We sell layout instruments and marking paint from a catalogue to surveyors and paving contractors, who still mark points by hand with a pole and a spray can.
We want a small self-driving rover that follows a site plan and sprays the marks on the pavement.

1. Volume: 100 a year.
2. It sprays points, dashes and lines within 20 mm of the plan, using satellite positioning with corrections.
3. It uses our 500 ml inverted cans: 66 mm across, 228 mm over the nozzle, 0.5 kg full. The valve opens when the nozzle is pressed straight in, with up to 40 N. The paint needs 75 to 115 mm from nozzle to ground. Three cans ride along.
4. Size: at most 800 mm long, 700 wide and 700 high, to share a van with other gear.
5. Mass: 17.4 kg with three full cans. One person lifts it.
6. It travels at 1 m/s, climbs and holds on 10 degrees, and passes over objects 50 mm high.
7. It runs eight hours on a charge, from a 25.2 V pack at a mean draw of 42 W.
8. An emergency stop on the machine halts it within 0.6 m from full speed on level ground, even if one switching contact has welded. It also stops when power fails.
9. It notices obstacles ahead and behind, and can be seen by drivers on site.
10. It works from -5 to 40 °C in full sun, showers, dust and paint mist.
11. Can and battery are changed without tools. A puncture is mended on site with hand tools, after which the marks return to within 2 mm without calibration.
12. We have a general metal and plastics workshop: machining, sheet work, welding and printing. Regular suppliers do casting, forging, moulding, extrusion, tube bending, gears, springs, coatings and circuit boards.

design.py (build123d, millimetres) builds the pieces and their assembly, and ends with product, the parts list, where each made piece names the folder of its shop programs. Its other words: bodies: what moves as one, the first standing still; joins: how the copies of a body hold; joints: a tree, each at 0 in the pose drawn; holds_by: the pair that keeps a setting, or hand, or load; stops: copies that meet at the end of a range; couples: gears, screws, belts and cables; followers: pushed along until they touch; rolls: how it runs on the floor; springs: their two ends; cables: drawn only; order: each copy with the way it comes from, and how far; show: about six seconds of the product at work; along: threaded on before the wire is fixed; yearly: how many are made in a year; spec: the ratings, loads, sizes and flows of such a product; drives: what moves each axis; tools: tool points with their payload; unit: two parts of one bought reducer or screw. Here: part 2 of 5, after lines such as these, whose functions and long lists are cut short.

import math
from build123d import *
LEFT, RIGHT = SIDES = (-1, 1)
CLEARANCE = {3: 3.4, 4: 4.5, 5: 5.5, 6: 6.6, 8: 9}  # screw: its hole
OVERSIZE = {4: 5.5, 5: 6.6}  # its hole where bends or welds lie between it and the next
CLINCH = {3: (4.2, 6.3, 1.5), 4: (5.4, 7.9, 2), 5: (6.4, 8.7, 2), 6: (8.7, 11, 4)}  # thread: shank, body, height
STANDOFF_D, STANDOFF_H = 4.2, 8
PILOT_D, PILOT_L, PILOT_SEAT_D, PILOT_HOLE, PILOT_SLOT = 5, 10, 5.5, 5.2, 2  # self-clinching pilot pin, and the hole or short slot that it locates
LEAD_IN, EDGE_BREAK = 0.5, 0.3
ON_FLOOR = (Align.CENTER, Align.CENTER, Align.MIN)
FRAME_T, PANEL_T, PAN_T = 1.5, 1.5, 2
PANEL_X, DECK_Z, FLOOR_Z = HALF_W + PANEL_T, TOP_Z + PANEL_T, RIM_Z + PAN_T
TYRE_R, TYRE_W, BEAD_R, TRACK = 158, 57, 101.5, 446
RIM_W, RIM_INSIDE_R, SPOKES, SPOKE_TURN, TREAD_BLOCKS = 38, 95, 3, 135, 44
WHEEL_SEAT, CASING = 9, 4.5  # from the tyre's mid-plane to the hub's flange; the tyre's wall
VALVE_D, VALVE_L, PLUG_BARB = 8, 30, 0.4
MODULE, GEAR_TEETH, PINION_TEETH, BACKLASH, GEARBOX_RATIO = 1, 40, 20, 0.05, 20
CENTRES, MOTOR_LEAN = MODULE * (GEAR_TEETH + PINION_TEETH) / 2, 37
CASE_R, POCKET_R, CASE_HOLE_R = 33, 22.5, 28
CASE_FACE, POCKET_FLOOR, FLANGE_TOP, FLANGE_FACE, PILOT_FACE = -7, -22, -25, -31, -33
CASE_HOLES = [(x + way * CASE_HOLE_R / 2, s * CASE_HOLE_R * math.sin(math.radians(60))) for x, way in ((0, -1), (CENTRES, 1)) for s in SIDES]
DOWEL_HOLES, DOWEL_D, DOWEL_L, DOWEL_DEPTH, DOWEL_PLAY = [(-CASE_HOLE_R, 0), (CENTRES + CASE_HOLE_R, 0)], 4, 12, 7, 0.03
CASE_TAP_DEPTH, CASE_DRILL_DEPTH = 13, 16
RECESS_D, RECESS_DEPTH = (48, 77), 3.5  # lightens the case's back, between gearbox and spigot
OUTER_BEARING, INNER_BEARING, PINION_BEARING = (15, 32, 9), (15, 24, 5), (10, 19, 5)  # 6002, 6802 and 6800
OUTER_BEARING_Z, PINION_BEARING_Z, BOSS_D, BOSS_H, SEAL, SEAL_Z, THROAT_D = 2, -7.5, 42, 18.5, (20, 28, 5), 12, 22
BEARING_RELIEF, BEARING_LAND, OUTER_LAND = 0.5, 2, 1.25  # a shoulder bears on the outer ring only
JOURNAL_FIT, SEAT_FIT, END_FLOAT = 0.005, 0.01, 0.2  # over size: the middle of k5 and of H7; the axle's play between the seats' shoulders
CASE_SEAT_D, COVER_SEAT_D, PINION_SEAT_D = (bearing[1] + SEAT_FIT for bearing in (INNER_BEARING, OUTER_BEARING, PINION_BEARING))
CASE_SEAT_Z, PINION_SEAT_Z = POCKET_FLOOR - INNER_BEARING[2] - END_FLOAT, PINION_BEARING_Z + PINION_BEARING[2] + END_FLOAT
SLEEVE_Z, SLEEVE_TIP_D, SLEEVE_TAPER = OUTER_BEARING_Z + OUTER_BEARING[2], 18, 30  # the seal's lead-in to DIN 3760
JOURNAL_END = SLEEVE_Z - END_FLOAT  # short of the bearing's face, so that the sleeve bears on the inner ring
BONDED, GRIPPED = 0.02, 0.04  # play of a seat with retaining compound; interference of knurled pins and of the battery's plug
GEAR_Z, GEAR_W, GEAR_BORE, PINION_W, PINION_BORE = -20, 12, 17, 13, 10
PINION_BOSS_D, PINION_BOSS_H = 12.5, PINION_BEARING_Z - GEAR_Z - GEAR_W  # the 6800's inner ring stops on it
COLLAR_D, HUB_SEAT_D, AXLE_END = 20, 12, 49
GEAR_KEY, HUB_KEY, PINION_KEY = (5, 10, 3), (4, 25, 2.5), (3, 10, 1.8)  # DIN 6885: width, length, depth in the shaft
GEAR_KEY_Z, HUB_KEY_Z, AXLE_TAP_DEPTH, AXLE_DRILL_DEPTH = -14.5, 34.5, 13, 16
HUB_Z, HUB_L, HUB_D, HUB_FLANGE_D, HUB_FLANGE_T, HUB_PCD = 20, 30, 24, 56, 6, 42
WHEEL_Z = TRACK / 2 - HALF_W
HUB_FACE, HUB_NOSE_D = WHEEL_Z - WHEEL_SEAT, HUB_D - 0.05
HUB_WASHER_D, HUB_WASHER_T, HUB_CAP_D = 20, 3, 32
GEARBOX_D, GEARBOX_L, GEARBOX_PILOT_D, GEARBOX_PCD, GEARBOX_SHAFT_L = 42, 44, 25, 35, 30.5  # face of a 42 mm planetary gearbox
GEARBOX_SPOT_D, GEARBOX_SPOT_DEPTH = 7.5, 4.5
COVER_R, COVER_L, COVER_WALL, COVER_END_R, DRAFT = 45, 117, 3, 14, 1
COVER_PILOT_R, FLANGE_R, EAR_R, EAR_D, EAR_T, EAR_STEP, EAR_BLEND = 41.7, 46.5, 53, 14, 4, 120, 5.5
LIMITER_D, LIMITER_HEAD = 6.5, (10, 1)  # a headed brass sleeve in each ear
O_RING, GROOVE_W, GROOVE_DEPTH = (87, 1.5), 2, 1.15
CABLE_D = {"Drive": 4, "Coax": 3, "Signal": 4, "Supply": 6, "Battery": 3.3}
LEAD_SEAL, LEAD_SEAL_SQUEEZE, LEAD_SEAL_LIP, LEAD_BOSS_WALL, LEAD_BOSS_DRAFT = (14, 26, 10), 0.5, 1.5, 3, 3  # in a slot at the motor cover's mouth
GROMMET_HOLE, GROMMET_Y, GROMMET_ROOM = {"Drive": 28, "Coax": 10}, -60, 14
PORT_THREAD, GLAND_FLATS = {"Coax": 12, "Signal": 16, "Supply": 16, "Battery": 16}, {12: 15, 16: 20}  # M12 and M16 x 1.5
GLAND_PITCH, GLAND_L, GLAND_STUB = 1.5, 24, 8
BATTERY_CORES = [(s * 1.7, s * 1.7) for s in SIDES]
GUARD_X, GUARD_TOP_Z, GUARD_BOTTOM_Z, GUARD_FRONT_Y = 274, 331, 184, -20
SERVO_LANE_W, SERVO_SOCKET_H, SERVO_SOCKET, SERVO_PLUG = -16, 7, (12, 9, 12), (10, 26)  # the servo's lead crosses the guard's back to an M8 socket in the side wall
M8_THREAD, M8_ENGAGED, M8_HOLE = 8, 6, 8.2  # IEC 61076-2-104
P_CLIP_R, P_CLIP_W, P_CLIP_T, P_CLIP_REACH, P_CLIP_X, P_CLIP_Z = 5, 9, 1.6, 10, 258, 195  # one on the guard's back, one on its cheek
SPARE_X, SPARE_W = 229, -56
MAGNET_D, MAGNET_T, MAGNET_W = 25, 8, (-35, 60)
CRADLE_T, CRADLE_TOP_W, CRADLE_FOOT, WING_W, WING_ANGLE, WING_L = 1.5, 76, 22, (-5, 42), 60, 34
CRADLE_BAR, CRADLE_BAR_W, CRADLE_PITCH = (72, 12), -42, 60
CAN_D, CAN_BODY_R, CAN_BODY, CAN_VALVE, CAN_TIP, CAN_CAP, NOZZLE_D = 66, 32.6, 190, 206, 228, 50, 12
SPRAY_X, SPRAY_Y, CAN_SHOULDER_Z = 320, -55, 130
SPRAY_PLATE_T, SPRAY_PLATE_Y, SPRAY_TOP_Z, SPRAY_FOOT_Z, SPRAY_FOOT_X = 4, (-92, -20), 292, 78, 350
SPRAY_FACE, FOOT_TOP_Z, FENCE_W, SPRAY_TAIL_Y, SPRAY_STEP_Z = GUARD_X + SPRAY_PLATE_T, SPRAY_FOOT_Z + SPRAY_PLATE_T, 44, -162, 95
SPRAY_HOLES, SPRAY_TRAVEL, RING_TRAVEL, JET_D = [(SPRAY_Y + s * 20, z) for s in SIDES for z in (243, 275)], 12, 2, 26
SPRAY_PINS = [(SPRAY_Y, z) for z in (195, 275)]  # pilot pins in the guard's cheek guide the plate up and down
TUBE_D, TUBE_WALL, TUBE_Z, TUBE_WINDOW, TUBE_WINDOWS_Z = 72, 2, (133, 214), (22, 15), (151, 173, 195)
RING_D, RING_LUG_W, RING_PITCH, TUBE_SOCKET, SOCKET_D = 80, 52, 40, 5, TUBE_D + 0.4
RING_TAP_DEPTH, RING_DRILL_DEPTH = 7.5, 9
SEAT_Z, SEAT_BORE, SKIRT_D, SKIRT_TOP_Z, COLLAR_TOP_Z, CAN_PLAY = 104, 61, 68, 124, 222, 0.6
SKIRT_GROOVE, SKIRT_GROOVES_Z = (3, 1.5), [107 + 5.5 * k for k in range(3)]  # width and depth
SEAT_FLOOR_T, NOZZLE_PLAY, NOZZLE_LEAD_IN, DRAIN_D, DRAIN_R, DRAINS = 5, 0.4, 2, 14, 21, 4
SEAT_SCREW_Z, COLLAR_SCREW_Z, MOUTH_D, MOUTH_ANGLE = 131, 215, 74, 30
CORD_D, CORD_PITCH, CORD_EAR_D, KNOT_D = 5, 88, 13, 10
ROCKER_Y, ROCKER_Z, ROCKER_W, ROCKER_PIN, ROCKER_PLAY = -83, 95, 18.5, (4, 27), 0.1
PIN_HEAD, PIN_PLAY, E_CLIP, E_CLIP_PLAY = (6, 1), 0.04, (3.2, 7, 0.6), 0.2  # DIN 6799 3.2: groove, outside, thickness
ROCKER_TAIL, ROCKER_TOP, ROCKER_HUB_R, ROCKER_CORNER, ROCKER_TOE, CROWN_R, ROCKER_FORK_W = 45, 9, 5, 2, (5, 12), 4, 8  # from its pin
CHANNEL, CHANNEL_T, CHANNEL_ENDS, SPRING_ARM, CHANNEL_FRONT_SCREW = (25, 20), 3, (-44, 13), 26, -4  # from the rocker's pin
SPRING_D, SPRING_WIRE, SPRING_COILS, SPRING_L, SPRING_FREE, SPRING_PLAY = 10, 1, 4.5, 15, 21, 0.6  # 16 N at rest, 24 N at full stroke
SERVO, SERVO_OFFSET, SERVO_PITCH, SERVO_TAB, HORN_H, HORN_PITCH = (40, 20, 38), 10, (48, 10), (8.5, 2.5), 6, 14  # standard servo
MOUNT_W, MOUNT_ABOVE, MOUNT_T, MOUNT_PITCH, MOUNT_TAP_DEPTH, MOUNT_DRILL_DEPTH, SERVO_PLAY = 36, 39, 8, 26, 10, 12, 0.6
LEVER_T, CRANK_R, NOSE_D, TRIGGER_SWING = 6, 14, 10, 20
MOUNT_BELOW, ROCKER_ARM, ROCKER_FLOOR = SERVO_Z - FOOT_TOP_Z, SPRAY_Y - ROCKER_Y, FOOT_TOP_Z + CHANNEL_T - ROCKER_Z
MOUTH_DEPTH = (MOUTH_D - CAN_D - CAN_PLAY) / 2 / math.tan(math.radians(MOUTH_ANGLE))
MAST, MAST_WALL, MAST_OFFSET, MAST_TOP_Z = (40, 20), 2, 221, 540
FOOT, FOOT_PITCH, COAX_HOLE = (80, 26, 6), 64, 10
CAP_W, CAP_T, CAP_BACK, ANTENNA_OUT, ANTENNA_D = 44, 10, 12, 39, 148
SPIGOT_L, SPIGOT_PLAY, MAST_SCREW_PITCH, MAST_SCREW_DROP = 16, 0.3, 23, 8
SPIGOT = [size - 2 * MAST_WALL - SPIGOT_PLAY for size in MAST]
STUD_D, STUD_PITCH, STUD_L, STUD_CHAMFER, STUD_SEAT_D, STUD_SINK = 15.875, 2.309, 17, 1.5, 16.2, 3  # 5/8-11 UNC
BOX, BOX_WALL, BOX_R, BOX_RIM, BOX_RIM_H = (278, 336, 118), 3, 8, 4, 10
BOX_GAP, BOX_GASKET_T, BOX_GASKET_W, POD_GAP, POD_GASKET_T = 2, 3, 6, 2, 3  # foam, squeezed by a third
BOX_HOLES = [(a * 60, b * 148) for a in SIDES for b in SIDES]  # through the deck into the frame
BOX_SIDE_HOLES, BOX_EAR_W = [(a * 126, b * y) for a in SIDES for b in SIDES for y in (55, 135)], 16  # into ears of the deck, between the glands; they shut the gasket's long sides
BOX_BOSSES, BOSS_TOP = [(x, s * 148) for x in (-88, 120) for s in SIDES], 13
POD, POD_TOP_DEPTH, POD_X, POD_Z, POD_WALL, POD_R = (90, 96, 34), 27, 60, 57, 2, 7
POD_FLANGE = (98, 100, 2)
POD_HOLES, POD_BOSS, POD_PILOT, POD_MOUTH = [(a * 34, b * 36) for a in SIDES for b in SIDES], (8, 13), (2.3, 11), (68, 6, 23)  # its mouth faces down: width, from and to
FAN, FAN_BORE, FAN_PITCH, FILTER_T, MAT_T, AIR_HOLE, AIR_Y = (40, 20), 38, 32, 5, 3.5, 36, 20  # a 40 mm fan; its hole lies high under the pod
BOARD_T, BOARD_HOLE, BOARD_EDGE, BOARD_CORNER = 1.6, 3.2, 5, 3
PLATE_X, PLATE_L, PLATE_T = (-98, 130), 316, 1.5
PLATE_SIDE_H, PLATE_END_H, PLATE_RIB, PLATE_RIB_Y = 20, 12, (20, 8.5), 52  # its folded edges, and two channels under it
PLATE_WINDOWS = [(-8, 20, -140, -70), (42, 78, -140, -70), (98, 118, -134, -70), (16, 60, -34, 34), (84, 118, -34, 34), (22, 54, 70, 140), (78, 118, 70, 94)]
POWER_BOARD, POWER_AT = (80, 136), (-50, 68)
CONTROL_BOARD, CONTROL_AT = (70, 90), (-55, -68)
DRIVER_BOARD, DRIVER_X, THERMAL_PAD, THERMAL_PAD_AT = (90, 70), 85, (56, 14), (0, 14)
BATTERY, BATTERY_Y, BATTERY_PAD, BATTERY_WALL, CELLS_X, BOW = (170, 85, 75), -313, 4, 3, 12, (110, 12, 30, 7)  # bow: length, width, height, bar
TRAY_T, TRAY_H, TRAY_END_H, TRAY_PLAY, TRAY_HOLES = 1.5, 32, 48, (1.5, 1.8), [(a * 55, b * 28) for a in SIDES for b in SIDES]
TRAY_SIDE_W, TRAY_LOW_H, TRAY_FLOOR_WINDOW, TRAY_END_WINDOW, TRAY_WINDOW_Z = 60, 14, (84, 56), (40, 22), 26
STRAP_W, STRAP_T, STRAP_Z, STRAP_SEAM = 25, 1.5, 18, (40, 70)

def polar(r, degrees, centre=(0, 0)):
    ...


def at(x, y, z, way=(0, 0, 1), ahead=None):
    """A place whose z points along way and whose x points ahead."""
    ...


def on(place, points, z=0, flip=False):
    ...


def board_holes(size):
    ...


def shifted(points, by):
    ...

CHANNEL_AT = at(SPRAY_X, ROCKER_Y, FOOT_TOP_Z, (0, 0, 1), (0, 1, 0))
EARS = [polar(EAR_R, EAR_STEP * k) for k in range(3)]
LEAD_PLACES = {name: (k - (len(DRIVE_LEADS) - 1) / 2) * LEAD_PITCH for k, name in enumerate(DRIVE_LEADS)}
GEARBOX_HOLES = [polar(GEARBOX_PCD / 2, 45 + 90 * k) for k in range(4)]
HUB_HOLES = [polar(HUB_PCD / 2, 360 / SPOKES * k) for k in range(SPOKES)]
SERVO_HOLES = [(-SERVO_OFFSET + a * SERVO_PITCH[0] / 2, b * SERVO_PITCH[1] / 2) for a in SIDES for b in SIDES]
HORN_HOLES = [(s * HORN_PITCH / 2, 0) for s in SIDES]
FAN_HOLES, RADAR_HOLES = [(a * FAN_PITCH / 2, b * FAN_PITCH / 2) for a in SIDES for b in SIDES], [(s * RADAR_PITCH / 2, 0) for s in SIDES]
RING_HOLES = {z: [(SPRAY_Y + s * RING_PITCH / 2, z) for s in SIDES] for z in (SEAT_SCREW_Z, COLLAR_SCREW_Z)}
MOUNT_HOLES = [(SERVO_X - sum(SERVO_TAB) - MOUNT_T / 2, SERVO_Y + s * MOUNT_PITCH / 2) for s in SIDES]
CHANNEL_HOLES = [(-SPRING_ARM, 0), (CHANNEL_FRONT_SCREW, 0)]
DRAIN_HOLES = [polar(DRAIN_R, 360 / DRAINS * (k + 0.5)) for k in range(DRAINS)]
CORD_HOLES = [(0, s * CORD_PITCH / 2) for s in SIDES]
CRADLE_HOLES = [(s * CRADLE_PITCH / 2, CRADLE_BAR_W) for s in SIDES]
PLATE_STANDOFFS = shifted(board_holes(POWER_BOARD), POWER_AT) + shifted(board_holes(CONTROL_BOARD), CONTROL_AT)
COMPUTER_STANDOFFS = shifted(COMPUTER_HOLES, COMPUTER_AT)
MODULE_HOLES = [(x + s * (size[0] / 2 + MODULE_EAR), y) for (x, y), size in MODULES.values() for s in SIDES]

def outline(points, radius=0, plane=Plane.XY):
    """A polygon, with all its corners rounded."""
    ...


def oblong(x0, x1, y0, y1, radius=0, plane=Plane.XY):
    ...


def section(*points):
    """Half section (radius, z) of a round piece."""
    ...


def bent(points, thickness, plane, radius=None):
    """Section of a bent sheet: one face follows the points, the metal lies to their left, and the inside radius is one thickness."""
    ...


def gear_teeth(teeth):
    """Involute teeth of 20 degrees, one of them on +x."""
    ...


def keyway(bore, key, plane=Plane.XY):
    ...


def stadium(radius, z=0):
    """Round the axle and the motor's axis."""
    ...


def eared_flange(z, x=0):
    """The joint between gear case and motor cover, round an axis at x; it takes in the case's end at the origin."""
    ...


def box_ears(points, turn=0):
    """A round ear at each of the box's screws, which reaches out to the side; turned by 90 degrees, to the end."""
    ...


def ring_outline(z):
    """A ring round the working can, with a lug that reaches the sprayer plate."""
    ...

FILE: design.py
def make_can_cradle():
    """Two wings and a foot steady a spare can on its magnets, which hold the thin tinplate with some 12 N. Its y is the guard's w."""
    height, slant = MAGNET_T + CAN_BODY_R, math.radians(WING_ANGLE)
    half = (CAN_BODY_R + 0.3 - height * math.cos(slant)) / math.sin(slant) + CRADLE_T * math.tan(slant / 2)
    tip = polar(WING_L, WING_ANGLE, (half, 0))
    with BuildPart() as cradle:
        extrude(bent([(SPARE_W - CRADLE_T, CRADLE_FOOT), (SPARE_W - CRADLE_T, 0), (CRADLE_TOP_W, 0)], CRADLE_T, Plane.YZ), MAGNET_D / 2 - 1, both=True)
        extrude(bent([(-tip[0], tip[1]), (-half, 0), (half, 0), tip], CRADLE_T, Plane.XZ.offset(-WING_W[0])), WING_W[1] - WING_W[0], dir=(0, 1, 0))
        fillet([e for e in cradle.edges() if abs(e.length - CRADLE_T) < 0.01 and e.center().Z > CRADLE_FOOT - 1], 5)
        with BuildSketch():
            with Locations((0, CRADLE_BAR_W)):
                SlotOverall(*CRADLE_BAR)
        extrude(amount=CRADLE_T)
        with Locations(*[(0, w) for w in MAGNET_W], *CRADLE_HOLES):
            Hole(CLEARANCE[4] / 2, CRADLE_T)
    return cradle.part


def make_battery_tray():
    """The strap passes through a slot in each side wall; the end walls reach above the pack's centre, and bear it when the rover is carried on its side"""
    x, y = (size / 2 + play + TRAY_T for size, play in zip(BATTERY, TRAY_PLAY))
    with BuildPart() as tray:
        extrude(bent([(-y, TRAY_H), (-y, 0), (y, 0), (y, TRAY_H)], TRAY_T, Plane.YZ), x - 3 * TRAY_T, both=True)
        for s in SIDES:
            extrude(oblong(s * TRAY_SIDE_W / 2, s * 2 * x, TRAY_LOW_H, 2 * TRAY_H, 6, Plane.XZ), y, both=True, mode=Mode.SUBTRACT)
        extrude(bent([(-x, TRAY_END_H), (-x, 0), (x, 0), (x, TRAY_END_H)], TRAY_T, Plane.XZ), y - 3 * TRAY_T, both=True)
        with BuildSketch(Plane.XZ):
            with Locations((0, STRAP_Z - 1)):
                SlotCenterToCenter(STRAP_W + 1, 5)
        extrude(amount=y, both=True, mode=Mode.SUBTRACT)
        with BuildSketch(Plane.YZ):
            with Locations((0, TRAY_WINDOW_Z)):
                RectangleRounded(*TRAY_END_WINDOW, 6)
        extrude(amount=x, both=True, mode=Mode.SUBTRACT)
        with BuildSketch():
            RectangleRounded(*TRAY_FLOOR_WINDOW, 6)
        extrude(amount=TRAY_T, mode=Mode.SUBTRACT)
        with Locations(*TRAY_HOLES):
            Hole(CLEARANCE[4] / 2, TRAY_T)
    return tray.part


def make_battery_pad():
    """Foam under the pack, cut away round the screws' heads"""
    with BuildPart() as pad:
        with BuildSketch():
            RectangleRounded(BATTERY[0] - 4, BATTERY[1] - 4, 4)
            with Locations(*TRAY_HOLES):
                Circle(5, mode=Mode.SUBTRACT)
        extrude(amount=BATTERY_PAD)
    return pad.part


# ---------------------------------------------------------------- drive unit

def make_gear_case():
    """Holds the spur pair, in grease, and the inner bearing; the gearbox and the motor cover sit on its back"""
    bore, floor = CASE_SEAT_D / 2, CASE_SEAT_Z
    with BuildPart() as case:
        extrude(stadium(CASE_R, FLANGE_FACE), CASE_FACE - FLANGE_FACE)
        extrude(eared_flange(FLANGE_FACE, CENTRES), FLANGE_TOP - FLANGE_FACE)
        extrude(stadium(POCKET_R, POCKET_FLOOR), CASE_FACE - POCKET_FLOOR, mode=Mode.SUBTRACT)
        revolve(section((0, floor - BEARING_RELIEF), (bore - BEARING_LAND, floor - BEARING_RELIEF), (bore - BEARING_LAND, floor), (bore, floor), (bore, POCKET_FLOOR - LEAD_IN), (bore + LEAD_IN, POCKET_FLOOR), (0, POCKET_FLOOR)), mode=Mode.SUBTRACT)
        with Locations((CENTRES, 0, PILOT_FACE)):
            Cylinder(COVER_PILOT_R, FLANGE_FACE - PILOT_FACE, align=ON_FLOOR)
            Hole(GEARBOX_PILOT_D / 2)
        with BuildSketch(Plane.XY.offset(FLANGE_FACE)):
            with Locations((CENTRES, 0)):
                Circle((sum(O_RING) + GROOVE_W) / 2)
                Circle((sum(O_RING) - GROOVE_W) / 2, mode=Mode.SUBTRACT)
        extrude(amount=GROOVE_DEPTH, mode=Mode.SUBTRACT)
        with Locations((CENTRES, 0, PILOT_FACE)):
            add(make_ring(*RECESS_D, RECESS_DEPTH), mode=Mode.SUBTRACT)
        with Locations(*on(Pos(CENTRES, 0, POCKET_FLOOR), GEARBOX_HOLES)):
            CounterBoreHole(CLEARANCE[4] / 2, GEARBOX_SPOT_D / 2, GEARBOX_SPOT_DEPTH)
        with Locations(*on(Pos(CENTRES, 0, FLANGE_TOP), EARS)):
            Hole(4 / 2)
        with Locations(*on(Pos(0, 0, CASE_FACE), CASE_HOLES)):
            Hole(5 / 2, CASE_TAP_DEPTH)
            Hole(4.2 / 2, CASE_DRILL_DEPTH)
        with Locations(*on(Pos(0, 0, CASE_FACE), DOWEL_HOLES)):
            Hole(DOWEL_D / 2, DOWEL_DEPTH + 2)
    return case.part


def make_gear_cover():
    """Closes the case on liquid gasket; its boss holds the outer bearing and the seal and centres the drive in its bracket, and a second seat carries the end of the pinion's shaft"""
    bore, floor, seal, steady = COVER_SEAT_D / 2, OUTER_BEARING_Z + OUTER_BEARING[2], SEAL[1] / 2, PINION_SEAT_D / 2
    with BuildPart() as cover:
        extrude(stadium(CASE_R, CASE_FACE), -CASE_FACE)
        Cylinder(BOSS_D / 2, BOSS_H, align=ON_FLOOR)
        chamfer(cover.edges().group_by(Axis.Z)[-1], LEAD_IN)
        revolve(section((0, CASE_FACE), (bore + LEAD_IN, CASE_FACE), (bore, CASE_FACE + LEAD_IN), (bore, floor), (bore - OUTER_LAND, floor), (bore - OUTER_LAND, floor + BEARING_RELIEF),
                        (seal + LEAD_IN, floor + BEARING_RELIEF), (seal, SEAL_Z), (seal, SEAL_Z + SEAL[2]), (THROAT_D / 2, SEAL_Z + SEAL[2]), (THROAT_D / 2, BOSS_H), (0, BOSS_H)), mode=Mode.SUBTRACT)
        seat = section((0, CASE_FACE), (steady + EDGE_BREAK, CASE_FACE), (steady, CASE_FACE + EDGE_BREAK), (steady, PINION_SEAT_Z), (steady - BEARING_LAND, PINION_SEAT_Z),
                       (steady - BEARING_LAND, PINION_SEAT_Z + BEARING_RELIEF), (0, PINION_SEAT_Z + BEARING_RELIEF))
        revolve(Pos(CENTRES, 0) * seat, Axis((CENTRES, 0, 0), (0, 0, 1)), mode=Mode.SUBTRACT)
        with Locations(*CASE_HOLES):
            Hole(CLEARANCE[5] / 2)
        with Locations(*DOWEL_HOLES):
            Hole((DOWEL_D + DOWEL_PLAY) / 2)
    return cover.part


def axle_steps():
    """Diameter, from and to of the axle's steps: inner journal (ground), gear seat (bonded), collar, outer journal (ground), seat of sleeve and hub (sliding)"""
    return [(INNER_BEARING[0] + JOURNAL_FIT, POCKET_FLOOR - INNER_BEARING[2], POCKET_FLOOR), (GEAR_BORE - BONDED, POCKET_FLOOR, GEAR_Z + GEAR_W), (COLLAR_D, GEAR_Z + GEAR_W, OUTER_BEARING_Z),
            (OUTER_BEARING[0] + JOURNAL_FIT, OUTER_BEARING_Z, JOURNAL_END), (HUB_SEAT_D - 0.04, JOURNAL_END, AXLE_END)]


def axle_keyways():
    """Seat, key and place of each keyway."""
    return [(GEAR_BORE, GEAR_KEY, GEAR_KEY_Z), (HUB_SEAT_D, HUB_KEY, HUB_KEY_Z)]


def make_axle():
    steps = axle_steps()
    with BuildPart() as axle:
        revolve(section((0, steps[0][1]), *[(d / 2, z) for d, *ends in steps for z in ends], (0, AXLE_END)))
        rims = axle.edges().filter_by(GeomType.CIRCLE)
        chamfer([e for e in rims for k, end in ((0, 1), (1, 1), (3, 2), (4, 2)) if abs(e.radius - steps[k][0] / 2) < 0.001 and abs(e.center().Z - steps[k][end]) < 0.001], EDGE_BREAK)
        for d, (width, length, depth), z in axle_keyways():
            with BuildSketch(Plane.YZ.offset(d / 2 - depth)):
                with Locations((0, z)):
                    SlotOverall(length, width, rotation=90)
            extrude(amount=depth + 1, mode=Mode.SUBTRACT)
        with Locations((0, 0, AXLE_END)):
            Hole(5 / 2, AXLE_TAP_DEPTH)
            Hole(4.2 / 2, AXLE_DRILL_DEPTH)
    return axle.part


def sleeve_profile():
    """Radius and z of the seal's track and its lead-in."""
    r, tip = SEAL[0] / 2, SLEEVE_TIP_D / 2
    return [(r, SLEEVE_Z), (r, HUB_Z - (r - tip) / math.tan(math.radians(SLEEVE_TAPER))), (tip, HUB_Z)]


def make_seal_sleeve():
    """The seal's hardened and ground track, and the hub's shoulder; it goes on after the bearing, with retaining compound"""
    with BuildPart() as sleeve:
        revolve(section((HUB_SEAT_D / 2, SLEEVE_Z), *sleeve_profile(), (HUB_SEAT_D / 2, HUB_Z)))
    return sleeve.part


def make_spur(teeth, width, bore, key, boss_d=0, boss_h=0):
    top, mouth = width + boss_h, EDGE_BREAK if boss_h else LEAD_IN
    with BuildPart() as spur:
        extrude(gear_teeth(teeth), width, dir=(0, 0, 1))
        if boss_h:
            Cylinder(boss_d / 2, top, align=ON_FLOOR)
        revolve(section((0, 0), (bore / 2 + LEAD_IN, 0), (bore / 2, LEAD_IN), (bore / 2, top - mouth), (bore / 2 + mouth, top), (0, top)), mode=Mode.SUBTRACT)
        extrude(keyway(bore, key), top, mode=Mode.SUBTRACT)
    return spur.part


def make_gear():
    """Case-hardened, keyed on the axle and set with retaining compound"""
    return make_spur(GEAR_TEETH, GEAR_W, GEAR_BORE, GEAR_KEY)


def make_pinion():
    """Case-hardened, keyed on the gearbox's shaft and set with retaining compound; its boss keeps the bearing's outer ring off the teeth"""
    return make_spur(PINION_TEETH, PINION_W, PINION_BORE, PINION_KEY, PINION_BOSS_D, PINION_BOSS_H)


def make_wheel_hub():
    """Keyed on the axle; the rim is centred on its nose and screwed to its flange"""
    bore, nose, flange, back, end = HUB_SEAT_D / 2, HUB_NOSE_D / 2, HUB_FLANGE_D / 2, HUB_FACE - HUB_FLANGE_T, HUB_Z + HUB_L
    with BuildPart() as hub:
        revolve(section((bore, HUB_Z), (HUB_D / 2, HUB_Z), (HUB_D / 2, back), (flange, back), (flange, HUB_FACE), (nose, HUB_FACE), (nose, end), (bore, end)))
        rims = hub.edges().filter_by(GeomType.CIRCLE)
        chamfer(rims.group_by(Axis.Z)[0] + rims.group_by(Axis.Z)[-1] + rims.group_by(SortBy.RADIUS)[-1], EDGE_BREAK)
        extrude(keyway(HUB_SEAT_D, HUB_KEY), end, mode=Mode.SUBTRACT)
        with Locations(*on(Pos(0, 0, HUB_FACE), HUB_HOLES)):
            Hole(CLEARANCE[5] / 2)
    return hub.part


def make_hub_washer():
    """Draws hub, sleeve and the bearing's inner ring against the axle's collar"""
    with BuildPart() as washer:
        Cylinder(HUB_WASHER_D / 2, HUB_WASHER_T, align=ON_FLOOR)
        Hole(CLEARANCE[5] / 2)
    return washer.part


def cover_body(inset):
    """The motor cover's drafted cup, that far inside its skin."""
    r, length = COVER_R - inset, COVER_L - inset
    with BuildPart() as body:
        with BuildSketch(Plane.XZ) as profile:
            add(outline([(0, 0), (0, -length), (r - length * math.tan(math.radians(DRAFT)), -length), (r, 0)]))
            fillet(profile.vertices().group_by(Axis.Y)[0].sort_by(Axis.X)[-1], COVER_END_R - inset)
        revolve()
    return body.part


def ear_holes():
    """Without draft: they grip the sleeves' knurls."""
    with BuildPart() as holes:
        with Locations(*EARS):
            Cylinder((LIMITER_D - GRIPPED) / 2, EAR_T, align=(Align.CENTER, Align.CENTER, Align.MAX))
    return holes.part


def from_mouth(plan, depth, draft):
    """A drafted block that reaches from the cover's mouth along its side."""
    with BuildPart() as block:
        extrude(Plane.XY.reverse() * plan, depth, taper=draft)
    return block.part


def lead_boss():
    length, width, high = LEAD_SEAL
    half = width / 2 + LEAD_BOSS_WALL
    return from_mouth(oblong(COVER_WALL - COVER_R - length - LEAD_BOSS_WALL, 0, -half, half, LEAD_BOSS_WALL), high + LEAD_BOSS_WALL, LEAD_BOSS_DRAFT)


def lead_slot():
    """The seal's pocket, and the way out between its lips."""
    length, width, high = LEAD_SEAL
    end, half = COVER_WALL - COVER_R - length, width / 2 - LEAD_SEAL_LIP
    return from_mouth(oblong(end, 0, -width / 2, width / 2), high, DRAFT) + (from_mouth(oblong(end - 2 * LEAD_BOSS_WALL, 0, -half, half), high - LEAD_SEAL_LIP, DRAFT) & lead_boss())


def make_motor_cover():
    """A closed cup over gearbox, motor, brake and encoder. Its mouth lies at z = 0; there an open slot comes down over the leads' seal, so that nothing is threaded."""
    with BuildPart() as cover:
        add(cover_body(0))
        extrude(eared_flange(0), -EAR_T, taper=DRAFT)
        fillet(cover.faces().filter_by(Plane.XY).sort_by(Axis.Z)[1].inner_wires()[0].edges(), COVER_WALL / 3)
        add(lead_boss())
        add([cover_body(COVER_WALL), ear_holes(), lead_slot()], mode=Mode.SUBTRACT)
    return cover.part

# ---------------------------------------------------------------- sprayer

def make_sprayer_plate():
    """Hangs on the right guard in slots that set the nozzle's height, guided by two pins; its foot carries rocker and servo, and the fence keeps knocks and wind off the nozzle."""
    edge, face = SPRAY_FOOT_X - 2 * SPRAY_PLATE_T - 1, Plane.YZ.offset(GUARD_X)
    with BuildPart() as plate:
        extrude(bent([(GUARD_X, SPRAY_TOP_Z), (GUARD_X, SPRAY_FOOT_Z), (edge, SPRAY_FOOT_Z)], SPRAY_PLATE_T, Plane.XZ.offset(-SPRAY_TAIL_Y)), SPRAY_PLATE_Y[1] - SPRAY_TAIL_Y, dir=(0, 1, 0))
        extrude(oblong(SPRAY_TAIL_Y - 20, SPRAY_PLATE_Y[0], SPRAY_STEP_Z, SPRAY_TOP_Z + 20, 8, face), SPRAY_PLATE_T, both=True, mode=Mode.SUBTRACT)
        extrude(outline([(SPRAY_X + LEVER_T, SPRAY_TAIL_Y), (edge, SPRAY_TAIL_Y), (edge, SPRAY_PLATE_Y[0])], plane=Plane.XY.offset(SPRAY_FOOT_Z)), SPRAY_PLATE_T, both=True, mode=Mode.SUBTRACT)
        fillet(plate.edges().filter_by(Axis.X).group_by(Axis.Z)[-1] + plate.edges().filter_by(Axis.Z).group_by(Axis.X)[-1], 8)
        extrude(bent([(edge, SPRAY_FOOT_Z), (SPRAY_FOOT_X, SPRAY_FOOT_Z), (SPRAY_FOOT_X, SEAT_Z - 1)], SPRAY_PLATE_T, Plane.XZ.offset(-SPRAY_Y)), FENCE_W / 2, both=True)
        with BuildSketch(face):
            with Locations(*SPRAY_HOLES):
                SlotCenterToCenter(SPRAY_TRAVEL, CLEARANCE[5], rotation=90)
            with Locations(*SPRAY_PINS):
                SlotCenterToCenter(SPRAY_TRAVEL, PILOT_HOLE, rotation=90)
            with Locations(*RING_HOLES[SEAT_SCREW_Z], *RING_HOLES[COLLAR_SCREW_Z]):  # they set the nozzle's gap over the rocker
                SlotCenterToCenter(RING_TRAVEL, CLEARANCE[4], rotation=90)
        extrude(amount=SPRAY_PLATE_T, mode=Mode.SUBTRACT)
        for places, d in ((on(Pos(0, 0, FOOT_TOP_Z), [(SPRAY_X, SPRAY_Y)]), JET_D), (on(Pos(0, 0, FOOT_TOP_Z), MOUNT_HOLES), CLEARANCE[4]), (on(CHANNEL_AT, CHANNEL_HOLES), CLINCH[4][0])):
            with Locations(*places):
                Hole(d / 2, SPRAY_PLATE_T)
    return plate.part


def lug_holes(z):
    return [at(SPRAY_FACE - SPRAY_X, y - SPRAY_Y, z, (-1, 0, 0)) for y, _ in RING_HOLES[z]]


def make_can_seat():
    """The can's shoulder rests on its ledge and the tube stands in its socket; the bore in its floor holds the nozzle plumb over the tool point."""
    top, socket, can = TUBE_Z[0] + TUBE_SOCKET, SOCKET_D / 2, (CAN_D + CAN_PLAY) / 2
    floor, guide = SEAT_Z + SEAT_FLOOR_T, (NOZZLE_D + NOZZLE_PLAY) / 2
    with BuildPart() as seat:
        extrude(ring_outline(SKIRT_TOP_Z), top - SKIRT_TOP_Z)
        with Locations((0, 0, SEAT_Z)):
            Cylinder(SKIRT_D / 2, SKIRT_TOP_Z - SEAT_Z, align=ON_FLOOR)
        for z in SKIRT_GROOVES_Z:
            revolve(oblong(SKIRT_D / 2 - SKIRT_GROOVE[1], SKIRT_D / 2, z, z + SKIRT_GROOVE[0], plane=Plane.XZ), mode=Mode.SUBTRACT)
        revolve(section((0, floor), (SEAT_BORE / 2, floor), (SEAT_BORE / 2, CAN_SHOULDER_Z), (can, CAN_SHOULDER_Z), (can, TUBE_Z[0]), (socket, TUBE_Z[0]), (socket, top - LEAD_IN), (socket + LEAD_IN, top), (0, top)), mode=Mode.SUBTRACT)
        with Locations((0, 0, floor)):
            CounterSinkHole(guide, guide + NOZZLE_LEAD_IN, counter_sink_angle=90)
        with Locations(*on(Pos(0, 0, floor), DRAIN_HOLES)):
            Hole(DRAIN_D / 2, SEAT_FLOOR_T)
        with Locations(*lug_holes(SEAT_SCREW_Z)):
            Hole(4 / 2, RING_TAP_DEPTH)
            Hole(3.3 / 2, RING_DRILL_DEPTH)
    return seat.part


def collar_outline(z):
    """The ring, with an ear for each end of the cord."""
    with BuildSketch(Plane.XY.offset(z)) as sketch:
        add(ring_outline(0))
        SlotCenterToCenter(CORD_PITCH, CORD_EAR_D, rotation=90)
        fillet([v for v in sketch.vertices() if abs(v.X) < CORD_EAR_D and abs(v.Y) < RING_D / 2], 5)
    return sketch.sketch


def make_can_collar():
    """Caps the tube; its wide mouth leads the can in."""
    bottom, socket, can = TUBE_Z[1] - TUBE_SOCKET, SOCKET_D / 2, (CAN_D + CAN_PLAY) / 2
    with BuildPart() as collar:
        extrude(collar_outline(bottom), COLLAR_TOP_Z - bottom)
        revolve(section((0, bottom), (socket + LEAD_IN, bottom), (socket, bottom + LEAD_IN), (socket, TUBE_Z[1]), (can, TUBE_Z[1]), (can, COLLAR_TOP_Z - MOUTH_DEPTH), (MOUTH_D / 2, COLLAR_TOP_Z), (0, COLLAR_TOP_Z)), mode=Mode.SUBTRACT)
        with Locations(*on(Pos(0, 0, COLLAR_TOP_Z), CORD_HOLES)):
            Hole(CLEARANCE[CORD_D] / 2)
        with Locations(*lug_holes(COLLAR_SCREW_Z)):
            Hole(4 / 2, RING_TAP_DEPTH)
            Hole(3.3 / 2, RING_DRILL_DEPTH)
    return collar.part


def tube_window(z):
    return oblong(-TUBE_WINDOW[0] / 2, TUBE_WINDOW[0] / 2, z - TUBE_WINDOW[1] / 2, z + TUBE_WINDOW[1] / 2, 3.5, Plane.YZ)


def make_can_tube():
    with BuildPart() as tube:
        with BuildSketch(Plane.XY.offset(TUBE_Z[0])):
            Circle(TUBE_D / 2)
            Circle(TUBE_D / 2 - TUBE_WALL, mode=Mode.SUBTRACT)
        extrude(amount=TUBE_Z[1] - TUBE_Z[0])
        for z in TUBE_WINDOWS_Z:
            extrude(tube_window(z), TUBE_D, mode=Mode.SUBTRACT)
    return tube.part


def mount_outline():
    return oblong(-MOUNT_ABOVE, MOUNT_BELOW, -MOUNT_W / 2, MOUNT_W / 2, 2)


def mount_window():
    """Open to the rear, with a lead-in."""
    x, y, mouth = (SERVO[0] + SERVO_PLAY) / 2, (SERVO[1] + SERVO_PLAY) / 2, -MOUNT_W / 2
    half = [(x, y), (x, mouth + 2), (x + 3, mouth - 4), (x + 3, mouth - 10)]
    return outline(shifted(half + [(-u, v) for u, v in half[::-1]], (-SERVO_OFFSET, 0)), 2.2)


def mount_foot_holes():
    return [at(MOUNT_BELOW, s * MOUNT_PITCH / 2, MOUNT_T / 2, (1, 0, 0)) for s in SIDES]


def make_servo_mount():
    """It stands on the plate's foot; the servo slides in through its open side, with its lead on. Its origin lies on the servo's axis, and its x points down"""
    with BuildPart() as mount:
        extrude(mount_outline(), MOUNT_T)
        extrude(mount_window(), MOUNT_T, dir=(0, 0, 1), mode=Mode.SUBTRACT)
        with Locations(*SERVO_HOLES):
            Hole(3 / 2)
        with Locations(*mount_foot_holes()):
            Hole(4 / 2, MOUNT_TAP_DEPTH)
            Hole(3.3 / 2, MOUNT_DRILL_DEPTH)
    return mount.part


def lever_outline():
    x, y = polar(CRANK_R, 90 + TRIGGER_SWING / 2)
    with BuildSketch() as sketch:
        SlotCenterToCenter(HORN_PITCH, 9)
        SlotCenterPoint((x / 2, y / 2), (x, y), NOSE_D - 2)
        with Locations((x, y)):
            Circle(NOSE_D / 2)
        offset(amount=3.2)
        offset(amount=-3.2)
    return sketch.sketch


def make_trigger_lever():
    """Turns with the servo's horn; its nose presses on the middle of the rocker's tail"""
    with BuildPart() as lever:
        extrude(lever_outline(), LEVER_T)
        with Locations(*HORN_HOLES):
            Hole(CLEARANCE[3] / 2)
    return lever.part


def rocker_outline():
    """Its x points from the pin to the nozzle, its y up."""
    hub, (toe, tip) = ROCKER_HUB_R, ROCKER_TOE
    with BuildSketch() as sketch:
        add(outline([(-ROCKER_TAIL, -hub), (toe, -hub), (toe, ROCKER_FLOOR), (tip, ROCKER_FLOOR), (tip, -CROWN_R), (ROCKER_ARM, -CROWN_R), (ROCKER_ARM, 0), (hub, hub), (-hub, hub), (-SPRING_ARM + SPRING_D, ROCKER_TOP), (-ROCKER_TAIL, ROCKER_TOP)]))
        fillet([v for v in sketch.vertices() if v.X == -ROCKER_TAIL or v.Y == ROCKER_FLOOR], ROCKER_CORNER)
        with Locations((ROCKER_ARM, 0)):
            Circle(CROWN_R)
        offset(amount=2.2)
        offset(amount=-2.2)
    return sketch.sketch


def rocker_fork():
    """The slot round the nozzle's spout, seen from below."""
    with BuildSketch(Plane.XZ) as sketch:
        with Locations((ROCKER_ARM + CROWN_R, ROCKER_W / 2)):
            SlotCenterToCenter(2 * CROWN_R + 2, ROCKER_FORK_W)
    return sketch.sketch


def make_rocker():
    """Its fork rests 1 under the nozzle's shoulder and lifts it by 2.2; toe and heel stop on the channel's floor, before the valve is harmed"""
    with BuildPart() as rocker:
        extrude(rocker_outline(), ROCKER_W, dir=(0, 0, 1))
        Hole((ROCKER_PIN[0] + ROCKER_PLAY) / 2)
        extrude(rocker_fork(), ROCKER_TOP, both=True, mode=Mode.SUBTRACT)
        with Locations(at(-SPRING_ARM, ROCKER_FLOOR + SPRING_L, ROCKER_W / 2, (0, -1, 0))):
            Cylinder((SPRING_D + SPRING_PLAY) / 2, SPRING_L, align=ON_FLOOR, mode=Mode.SUBTRACT)
    return rocker.part


def make_rocker_channel():
    """Carries the rocker's pin; the head of its rear screw centres the spring"""
    half, high = CHANNEL[0] / 2, CHANNEL[1]
    with BuildPart() as channel:
        with BuildSketch(Plane.YZ.offset(CHANNEL_ENDS[0])):
            add(oblong(-half, half, 0, high))
            add(oblong(CHANNEL_T - half, half - CHANNEL_T, CHANNEL_T, high), mode=Mode.SUBTRACT)
        extrude(amount=CHANNEL_ENDS[1] - CHANNEL_ENDS[0], dir=(1, 0, 0))
        with Locations(*CHANNEL_HOLES):
            Hole(CLEARANCE[4] / 2)
        with Locations(at(0, 0, ROCKER_Z - FOOT_TOP_Z, (0, 1, 0))):
            Hole(ROCKER_PIN[0] / 2)
    return channel.part


def make_return_spring():
    """Drives rocker and servo back when the servo loses power, so that the valve shuts"""
    with BuildPart() as spring:
        Cylinder(SPRING_D / 2, SPRING_L, align=ON_FLOOR)
        Hole(SPRING_D / 2 - SPRING_WIRE)
    return spring.part


# ---------------------------------------------------------------- masts, pods and boards

def make_mast():
    """Its +y faces away from the box."""
    with BuildPart() as mast:
        with BuildSketch(Plane.XY.offset(DECK_Z + FOOT[2])):
            Rectangle(*MAST)
            Rectangle(MAST[0] - 2 * MAST_WALL, MAST[1] - 2 * MAST_WALL, mode=Mode.SUBTRACT)
        extrude(amount=MAST_TOP_Z - DECK_Z - FOOT[2])
        with Locations(*[at(s * MAST_SCREW_PITCH / 2, -MAST[1] / 2, MAST_TOP_Z - MAST_SCREW_DROP, (0, -1, 0)) for s in SIDES]):
            Hole(CLEARANCE[4] / 2, MAST_WALL)
    return mast.part


def make_mast_foot():
    with BuildPart() as foot:
        with BuildSketch():
            RectangleRounded(*FOOT[:2], 4)
            Circle(GROMMET_ROOM / 2, mode=Mode.SUBTRACT)
            with GridLocations(FOOT_PITCH, 0, 2, 1):
                Circle(OVERSIZE[5] / 2, mode=Mode.SUBTRACT)
        extrude(amount=FOOT[2])
    return foot.part


def cap_outline():
    with BuildSketch() as sketch:
        add(oblong(-CAP_W / 2, CAP_W / 2, -CAP_BACK, ANTENNA_OUT))
        fillet(sketch.vertices().group_by(Axis.Y)[0], 3)
        with Locations((0, ANTENNA_OUT)):
            Circle(CAP_W / 2)
    return sketch.sketch


def spigot_outline():
    return oblong(-SPIGOT[0] / 2, SPIGOT[0] / 2, -SPIGOT[1] / 2, SPIGOT[1] / 2, 2)


def make_mast_cap():
    """Plugs into the mast and holds the antenna out beyond it; the coaxial cable drops through its spigot."""
    with BuildPart() as cap:
        extrude(cap_outline(), CAP_T)
        extrude(spigot_outline(), -SPIGOT_L)
        chamfer(cap.edges().group_by(Axis.Z)[0], LEAD_IN)
        Hole(COAX_HOLE / 2)
        with Locations((0, ANTENNA_OUT, CAP_T)):
            CounterBoreHole(CLEARANCE[8] / 2, STUD_SEAT_D / 2, STUD_SINK)
        with Locations(*[at(s * MAST_SCREW_PITCH / 2, 0, -MAST_SCREW_DROP, (0, -1, 0)) for s in SIDES]):
            Hole(4 / 2, MAST[1])
    return cap.part


def make_antenna_stud():
    """5/8-11 UNC outside for the antenna, M8 inside"""
    with BuildPart() as stud:
        Cylinder(STUD_D / 2, STUD_L, align=ON_FLOOR)
        chamfer(stud.edges().group_by(Axis.Z)[-1], STUD_CHAMFER)
        Hole(8 / 2)
    return stud.part


def pod_body(inset):
    """The radome's bowed, tapering shape, that far inside its skin."""
    half, high = POD[0] / 2 - inset, POD[1] / 2 - inset
    with BuildPart() as body:
        for y, depth in ((-high, POD[2] - inset), (high, POD_TOP_DEPTH - inset)):
            with BuildSketch(Plane.XZ.offset(-y)):
                with BuildLine():
                    Polyline((-half + 2, depth - 7), (-half, 0), (half, 0), (half - 2, depth - 7))
                    ThreePointArc((half - 2, depth - 7), (0, depth), (-half + 2, depth - 7))
                make_face()
        loft(ruled=True)
        fillet([e for e in body.edges() if e.center().Z > 1], POD_R - inset)
    return body.part


def make_radome():
    """A hood, open below, over an air hole and an obstacle radar on the box's end wall; it is screwed on from inside the box, until its bosses meet the wall."""
    (mouth, *depths), fan_holes = POD_MOUTH, shifted(FAN_HOLES, (0, AIR_Y))
    with BuildPart() as pod:
        add(pod_body(0))
        with BuildSketch(Plane.XY.offset(POD_GAP)):
            RectangleRounded(*POD_FLANGE[:2], POD_R)
        extrude(amount=POD_FLANGE[2])
        add(pod_body(POD_WALL), mode=Mode.SUBTRACT)
        split(bisect_by=Plane.XY.offset(POD_GAP))
        extrude(oblong(-mouth / 2, mouth / 2, *depths, 4, Plane.XZ.offset(POD[1] / 2)), POD_R, both=True, mode=Mode.SUBTRACT)
        with Locations(*POD_HOLES):
            Cylinder(POD_BOSS[0] / 2, POD_BOSS[1], align=ON_FLOOR)
        for x, y in POD_HOLES:  # a rib ties each boss to the side wall
            extrude(oblong(x, math.copysign(POD[0] / 2 - POD_WALL, x), y - 1, y + 1, plane=Plane.XY.offset(POD_GAP)), POD_BOSS[1] - POD_GAP, dir=(0, 0, 1))
        with Locations(*fan_holes):  # pillars for the screws of fan and filter
            pillars = Cylinder(POD_BOSS[0] / 2 - 0.5, POD[2], align=ON_FLOOR, mode=Mode.PRIVATE)
        add(pillars & pod_body(POD_WALL / 2))
        with Locations(*POD_HOLES, *fan_holes):
            Hole(POD_PILOT[0] / 2, POD_PILOT[1])
    return pod.part


def make_radome_gasket():
    """Keeps the rain that runs down the box's wall from the air hole; at its free thickness"""
    with BuildPart() as gasket:
        with BuildSketch():
            RectangleRounded(POD[0] + 1, POD[1] + 1, POD_R)
            RectangleRounded(POD[0] - 8, POD[1] - 8, POD_R - 3, mode=Mode.SUBTRACT)
        extrude(amount=POD_GASKET_T)
    return gasket.part


def make_box_gasket():
    """A narrow band under the box's walls, which seals the deck's window and the box's screws; a washer in each hole limits the squeeze. At its free thickness"""
    width, length, corner = BOX[0] - 2 * BOX_WALL, BOX[1] - 2 * BOX_WALL, BOX_R - BOX_WALL
    with BuildPart() as gasket:
        with BuildSketch():
            Rectangle(width, length)
            RectangleRounded(width - 2 * BOX_GASKET_W, length - 2 * BOX_GASKET_W, corner, mode=Mode.SUBTRACT)
            add(box_ears(BOX_SIDE_HOLES))
            add(box_ears(BOX_HOLES, 90))
            RectangleRounded(width, length, corner, mode=Mode.INTERSECT)
            with Locations(*BOX_HOLES, *BOX_SIDE_HOLES):
                Circle(5.5, mode=Mode.SUBTRACT)
        extrude(amount=BOX_GASKET_T)
    return gasket.part


def make_board_plate():
    """A tray that carries all boards in the box, clear of the row of glands; with its ribs and its load it rings at about 100 Hz, twice the treads' beat"""
    (left, right), half, relief = PLATE_X, PLATE_L / 2, 3 * PLATE_T
    with BuildPart() as plate:
        extrude(bent([(left, PLATE_SIDE_H), (left, 0), (right, 0), (right, PLATE_SIDE_H)], PLATE_T, Plane.XZ), half - relief, both=True)
        extrude(bent([(-half, PLATE_END_H), (-half, 0), (half, 0), (half, PLATE_END_H)], PLATE_T, Plane.YZ.offset(left + relief)), right - left - 2 * relief, dir=(1, 0, 0))
        with BuildSketch():
            for size, place in ((POWER_BOARD, POWER_AT), (CONTROL_BOARD, CONTROL_AT)):
                with Locations(place):
                    RectangleRounded(size[0] - 24, size[1] - 24, 6)
            for window in PLATE_WINDOWS:
                add(oblong(*window, 6))
            for points, d in ((BOX_BOSSES, CLEARANCE[4]), (PLATE_STANDOFFS + COMPUTER_STANDOFFS, STANDOFF_D), (MODULE_HOLES, CLINCH[3][0])):
                with Locations(*points):
                    Circle(d / 2)
        extrude(amount=PLATE_T, mode=Mode.SUBTRACT)
    return plate.part


def make_plate_rib():
    """A channel spot-welded across the board plate, whose underside lies at z = 0"""
    half, high = PLATE_RIB[0] / 2, PLATE_RIB[1]
    with BuildPart() as rib:
        extrude(bent([(half, -high), (half, 0), (-half, 0), (-half, -high)], PLATE_T, Plane.YZ.offset(PLATE_X[0] + 2 * PLATE_T)), PLATE_X[1] - PLATE_X[0] - 4 * PLATE_T, dir=(1, 0, 0))
    return rib.part


def make_board(size):
    with BuildPart() as board:
        with BuildSketch():
            RectangleRounded(*size, BOARD_CORNER)
            with Locations(*board_holes(size)):
                Circle(BOARD_HOLE / 2, mode=Mode.SUBTRACT)
        extrude(amount=BOARD_T)
    return board.part


def make_power_board():
    """Fuses, main switch, two stop relays, the charging relay and the converters for logic and servo"""
    return make_board(POWER_BOARD)


def make_control_board():
    """Real-time controller, with CAN and a port for each sensor"""
    return make_board(CONTROL_BOARD)


def make_driver_board():
    """Three half bridges, the switches of brake and braking resistor, and their controller for one brushless motor"""
    return make_board(DRIVER_BOARD)


# ---------------------------------------------------------------- standard parts

def hexagon(across_flats, z=0):
    with BuildSketch(Plane.XY.offset(z)) as sketch:
        RegularPolygon(across_flats / 2, 6, major_radius=False)
    return sketch.sketch


def make_button_screw(d, length, flange=0):
    """ISO 7380, or ISO 7380-2 with a flange of that diameter."""
    head, high, key = {2.5: (4.7, 1.4, 1.5), 3: (5.7, 1.65, 2), 4: (7.6, 2.2, 2.5), 5: (9.5, 2.75, 3), 6: (10.5, 3.3, 4), 8: (14, 4.4, 5)}[d]
    rim = 0.2 * d if flange else 0.15 * high
    with BuildPart() as screw:
        with BuildSketch(Plane.XZ):
            with BuildLine():
                Polyline((0.65 * key, high), (0, high), (0, -length), (0.4 * d, -length), (d / 2, 0.1 * d - length), (d / 2, 0), *([(flange / 2, 0), (flange / 2, rim)] if flange else [(head / 2, 0)]), (head / 2, rim))
                RadiusArc((0.65 * key, high), (head / 2, rim), head / 2)
            make_face()
        revolve()
        extrude(hexagon(key, high), -0.6 * high, mode=Mode.SUBTRACT)
    return screw.part


def make_cap_screw(d, length):
    head, key = {4: (7, 3), 5: (8.5, 4), 8: (13, 6)}[d]
    with BuildPart() as screw:
        revolve(section((0, -length), (0.4 * d, -length), (d / 2, 0.1 * d - length), (d / 2, 0), (head / 2, 0), (head / 2, 0.9 * d), (head / 2 - 0.1 * d, d), (0, d)))
        extrude(hexagon(key, d), -0.55 * d, mode=Mode.SUBTRACT)
    return screw.part


def countersink(depth, hole=CLEARANCE[4]):
    """Half section of the seat of an M4 countersunk head at z = 0."""
    return section((0, 0), (4.5, 0), (hole / 2, hole / 2 - 4.5), (hole / 2, -depth), (0, -depth))


def make_flat_screw(length):
    """ISO 10642 M4."""
    with BuildPart() as screw:
        revolve(countersink(length, 4))
        extrude(hexagon(2.5), -1.6, mode=Mode.SUBTRACT)
    return screw.part


def make_tapping_screw(length):
    with BuildPart() as screw:
        revolve(section((0, -length), (0.3, -length), (1.45, 2.3 - length), (1.45, 0), (2.75, 0), (2.75, 1.4), (1.8, 2.4), (0, 2.4)))
    return screw.part


def make_hex_bolt(d, length, across_flats, high):
    with BuildPart() as bolt:
        extrude(hexagon(across_flats), high)
        revolve(section((0, 0), (d / 2, 0), (d / 2, 0.6 - length), (d / 2 - 0.6, -length), (0, -length)))
    return bolt.part


def make_nut(d, across_flats, high, insert=0):
    with BuildPart() as nut:
        extrude(hexagon(across_flats), high)
        if insert:
            Cylinder(0.47 * across_flats, high + insert, align=ON_FLOOR)
        Hole(d / 2)
    return nut.part


def make_clinch_nut(d):
    shank, body, high = CLINCH[d]
    with BuildPart() as nut:
        revolve(section((d / 2, -0.9), (shank / 2, -0.9), (shank / 2, 0), (body / 2, 0), (body / 2, high), (d / 2, high)))
    return nut.part


def make_ring(bore, outside, width):
    with BuildPart() as ring:
        Cylinder(outside / 2, width, align=ON_FLOOR)
        Hole(bore / 2)
    return ring.part


def make_bearing_ring(size, outer):
    bore, outside, width = size
    split = bore + 0.32 * (outside - bore)
    return make_ring(split + 0.2, outside, width) if outer else make_ring(bore, split, width)


def make_dowel(d, length):
    with BuildPart() as dowel:
        Cylinder(d / 2, length, align=ON_FLOOR)
        chamfer(dowel.edges().filter_by(GeomType.CIRCLE), d / 10)
    return dowel.part


def make_pilot_pin():
    """Its head lies flush with the sheet's far face, at z = 0, and the sheet flows into its knurl and undercut; these are drawn smooth"""
    r, seat = PILOT_D / 2, (PILOT_SEAT_D + GRIPPED) / 2
    with BuildPart() as pin:
        revolve(section((0, 0), (seat, 0), (seat, FRAME_T), (r, FRAME_T), (r, PILOT_L - 2), (r - 0.8, PILOT_L), (0, PILOT_L)))
    return pin.part


def make_rocker_pin():
    """A clevis pin with a groove for an E-clip; its head bears at z = 0"""
    r, head, root, groove = (ROCKER_PIN[0] - PIN_PLAY) / 2, PIN_HEAD[0] / 2, E_CLIP[0] / 2, -CHANNEL[0] - E_CLIP_PLAY
    with BuildPart() as pin:
        revolve(section((0, PIN_HEAD[1]), (head, PIN_HEAD[1]), (head, 0), (r, 0), (r, groove), (root, groove), (root, groove - E_CLIP[2] - 0.05), (r, groove - E_CLIP[2] - 0.05), (r, -ROCKER_PIN[1]), (0, -ROCKER_PIN[1])))
        chamfer(pin.edges().group_by(Axis.Z)[0], EDGE_BREAK)
    return pin.part


def make_e_clip():
    """DIN 6799, open toward +x."""
    groove, outside, thick = E_CLIP
    with BuildPart() as clip:
        add(make_ring(groove, outside, thick))
        extrude(oblong(0, outside, -0.42 * groove, 0.42 * groove), thick, mode=Mode.SUBTRACT)
    return clip.part


def make_limiter():
    """It takes the screw's force through an ear, whose face lies at z = 0; knurled, drawn smooth"""
    bore, r, head = CLEARANCE[4] / 2, LIMITER_D / 2, LIMITER_HEAD[0] / 2
    with BuildPart() as limiter:
        revolve(section((bore, -EAR_T), (r - EDGE_BREAK, -EAR_T), (r, 1 - EAR_T), (r, 0), (head, 0), (head, LIMITER_HEAD[1]), (bore, LIMITER_HEAD[1])))
    return limiter.part


def make_p_clip():
    """Cushioned; its cable runs along y."""
    with BuildPart() as clip:
        with BuildSketch(Plane.XZ):
            add(oblong(0, P_CLIP_REACH + P_CLIP_W / 2, 0, P_CLIP_T))
            with Locations((0, P_CLIP_R)):
                Circle(P_CLIP_R)
                Circle(CABLE_D["Signal"] / 2, mode=Mode.SUBTRACT)
        extrude(amount=P_CLIP_W / 2, both=True)
        with Locations((P_CLIP_REACH, 0)):
            Hole(CLEARANCE[4] / 2)
    return clip.part


def make_servo_socket():
    """Its sealed flange lies on the panel at z = 0"""
    r, (flange, out, back) = M8_THREAD / 2, SERVO_SOCKET
    with BuildPart() as socket:
        revolve(section((0, -back), (r, -back), (r, 0), (flange / 2, 0), (flange / 2, out), (r, out), (r, out - M8_ENGAGED - 1), (0, out - M8_ENGAGED - 1)))
    return socket.part


def make_servo_plug():
    """Its knurled ring meets the socket at z = 0"""
    r, length = SERVO_PLUG[0] / 2, SERVO_PLUG[1]
    with BuildPart() as plug:
        revolve(section((0, -M8_ENGAGED), (M8_THREAD / 2, -M8_ENGAGED), (M8_THREAD / 2, 0), (r, 0), (r, 7), (r - 0.5, 7), (r - 0.5, length - 9), (r - 2, length), (0, length)))
    return plug.part


def make_key(key):
    """DIN 6885 A, lying along z with its underside at x = 0."""
    with BuildPart() as bar:
        with BuildSketch(Plane.YZ):
            SlotOverall(key[1], key[0], rotation=90)
        extrude(amount=key[0])
    return bar.part


def make_o_ring():
    with BuildPart() as ring:
        Torus(sum(O_RING) / 2, O_RING[1] / 2)
    return ring.part


def make_lip_seal():
    bore, outside, width = SEAL[0] / 2, SEAL[1] / 2, SEAL[2]
    with BuildPart() as seal:
        revolve(section((outside, 0), (outside, width), (bore + 0.8, width), (bore + 0.8, 2.2), (bore - 0.2, 1.2), (bore + 0.6, 0.4), (bore + 2, 0.4), (bore + 2, width - 1.2), (outside - 1.2, width - 1.2), (outside - 1.2, 0)))
    return seal.part


def make_gland(cable):
    """It shuts round a lead that has its plugs on: the M16 ones are split, and an MCX plug passes the M12 one. Its slit insert has that cable's holes."""
    r, nut = PORT_THREAD[cable] / 2, GLAND_FLATS[PORT_THREAD[cable]] / 2
    with BuildPart() as gland:
        revolve(section((0, -GLAND_STUB), (r, -GLAND_STUB), (r, 8), (nut, 8), (nut, GLAND_L - 6), (nut - 1, GLAND_L - 4), (r - 2, GLAND_L), (0, GLAND_L)))
        extrude(hexagon(2 * nut), 5)
        Hole(r - 2.5, GLAND_STUB)
        with Locations(*[(x, -y) for x, y in BATTERY_CORES] if cable == "Battery" else [(0, 0)]):  # it hangs head down
            Hole(CABLE_D[cable] / 2)
    return gland.part


def make_grommet(hole, bore, wall, cables=((0, 0),)):
    """It is slit, and grips its cables; the wall's face lies at z = 0."""
    neck = hole / 2
    with BuildPart() as grommet:
        revolve(section((0, -wall - 1.2), (neck + 0.3, -wall - 1.2), (neck + 1, -wall), (neck, -wall), (neck, 0), (neck + 1.5, 0), (neck + 1.5, 1.5), (0, 1.5)))
        with Locations(*cables):
            Hole(bore / 2)
    return grommet.part


def make_coax_bung():
    """It is slit, and keeps the rain out of the mast; the cap's top lies at z = 0."""
    neck = COAX_HOLE / 2
    with BuildPart() as bung:
        revolve(section((0, -8), (neck - 0.5, -8), (neck + 0.2, -6), (neck + 0.2, 0), (neck + 1.5, 0), (neck + 1.5, 1), (0, 1)))
        Hole(CABLE_D["Coax"] / 2)
    return bung.part


def make_lead_seal():
    """A slit block round a drive's four leads, at its free size; the motor cover squeezes it onto the gear case and across the O-ring"""
    (length, width, high), bore = LEAD_SEAL, COVER_R - COVER_WALL
    half = (width + LEAD_SEAL_SQUEEZE) / 2
    with BuildPart() as seal:
        extrude(oblong(-bore - length, -bore, -half, half), high + 2 * LEAD_SEAL_SQUEEZE, dir=(0, 0, -1))
        with Locations(*[at(-bore, y, -high / 2, (1, 0, 0)) for y in LEAD_PLACES.values()]):
            Hole(CABLE_D["Drive"] / 2)
    return seal.part


def make_pot_magnet():
    """Its pole face lies at z = 0."""
    with BuildPart() as magnet:
        with Locations((0, 0, -MAGNET_T)):
            Cylinder(MAGNET_D / 2, MAGNET_T, align=ON_FLOOR)
        Hole(4.6, 0.5)
        with Locations((0, 0, -0.5)):
            CounterSinkHole(CLEARANCE[4] / 2, 4.5, counter_sink_angle=90)
    return magnet.part


# ---------------------------------------------------------------- wheels and caster

def valve_seat():
    """On the tube's base, between two spokes, pointing at the hub."""
    return Rot(0, 0, 180 / SPOKES) * at(BEAD_R + 0.5, 0, 0, (-1, 0, 0))

def make_rim():
    """Three slotted spokes, dished outward along z."""
    half, seat = RIM_W / 2, HUB_Z + HUB_L - WHEEL_Z
    with BuildPart() as rim:
        revolve(section((HUB_D / 2, -WHEEL_SEAT), (29, -WHEEL_SEAT), (36, 6), (RIM_INSIDE_R, -3), (RIM_INSIDE_R + 3, -half), (BEAD_R + 6, -half), (BEAD_R + 6, 2.5 - half), (BEAD_R, 2.5 - half),
                        (BEAD_R, half - 2.5), (BEAD_R + 6, half - 2.5), (BEAD_R + 6, half), (RIM_INSIDE_R + 3, half), (RIM_INSIDE_R, 12), (30, 26), (HUB_CAP_D / 2, 26), (HUB_CAP_D / 2, seat), (HUB_D / 2, seat)))
        with BuildSketch() as windows:
            Circle(RIM_INSIDE_R - 1)
            Circle(37, mode=Mode.SUBTRACT)
            with PolarLocations(0, SPOKES):
                add(outline([(0, -15), (RIM_INSIDE_R, -24), (RIM_INSIDE_R, 24), (0, 15)]), mode=Mode.SUBTRACT)
            fillet(windows.vertices(), 11)
            with PolarLocations(64, SPOKES):
                SlotOverall(48, 12)
        extrude(amount=RIM_W, both=True, mode=Mode.SUBTRACT)
        with Locations(*on(Pos(0, 0, -WHEEL_SEAT), HUB_HOLES)):
            Hole(5 / 2, 14)
        with Locations(valve_seat()):
            Hole(VALVE_D / 2 + 0.15, VALVE_L)
        with Locations((0, 0, 17.5)):  # groove for the cap's barb
            Cylinder(HUB_CAP_D / 2 + PLUG_BARB + 0.1, 3, mode=Mode.SUBTRACT)
    return rim.part


def tyre_section(inset=0, bead=BEAD_R):
    """A round casing that narrows to its beads, that far inside the tread."""
    heel, half = polar(TYRE_W / 2 - inset, 139, (TYRE_R - TYRE_W / 2, 0)), RIM_W / 2 - 2.5 - inset
    with BuildSketch() as sketch:
        with BuildLine():
            ThreePointArc(heel, (TYRE_R - inset, 0), (heel[0], -heel[1]))
            Polyline(heel, (heel[0], half), (bead, half), (bead, -half), (heel[0], -half), (heel[0], -heel[1]))
        make_face()
    return sketch.sketch
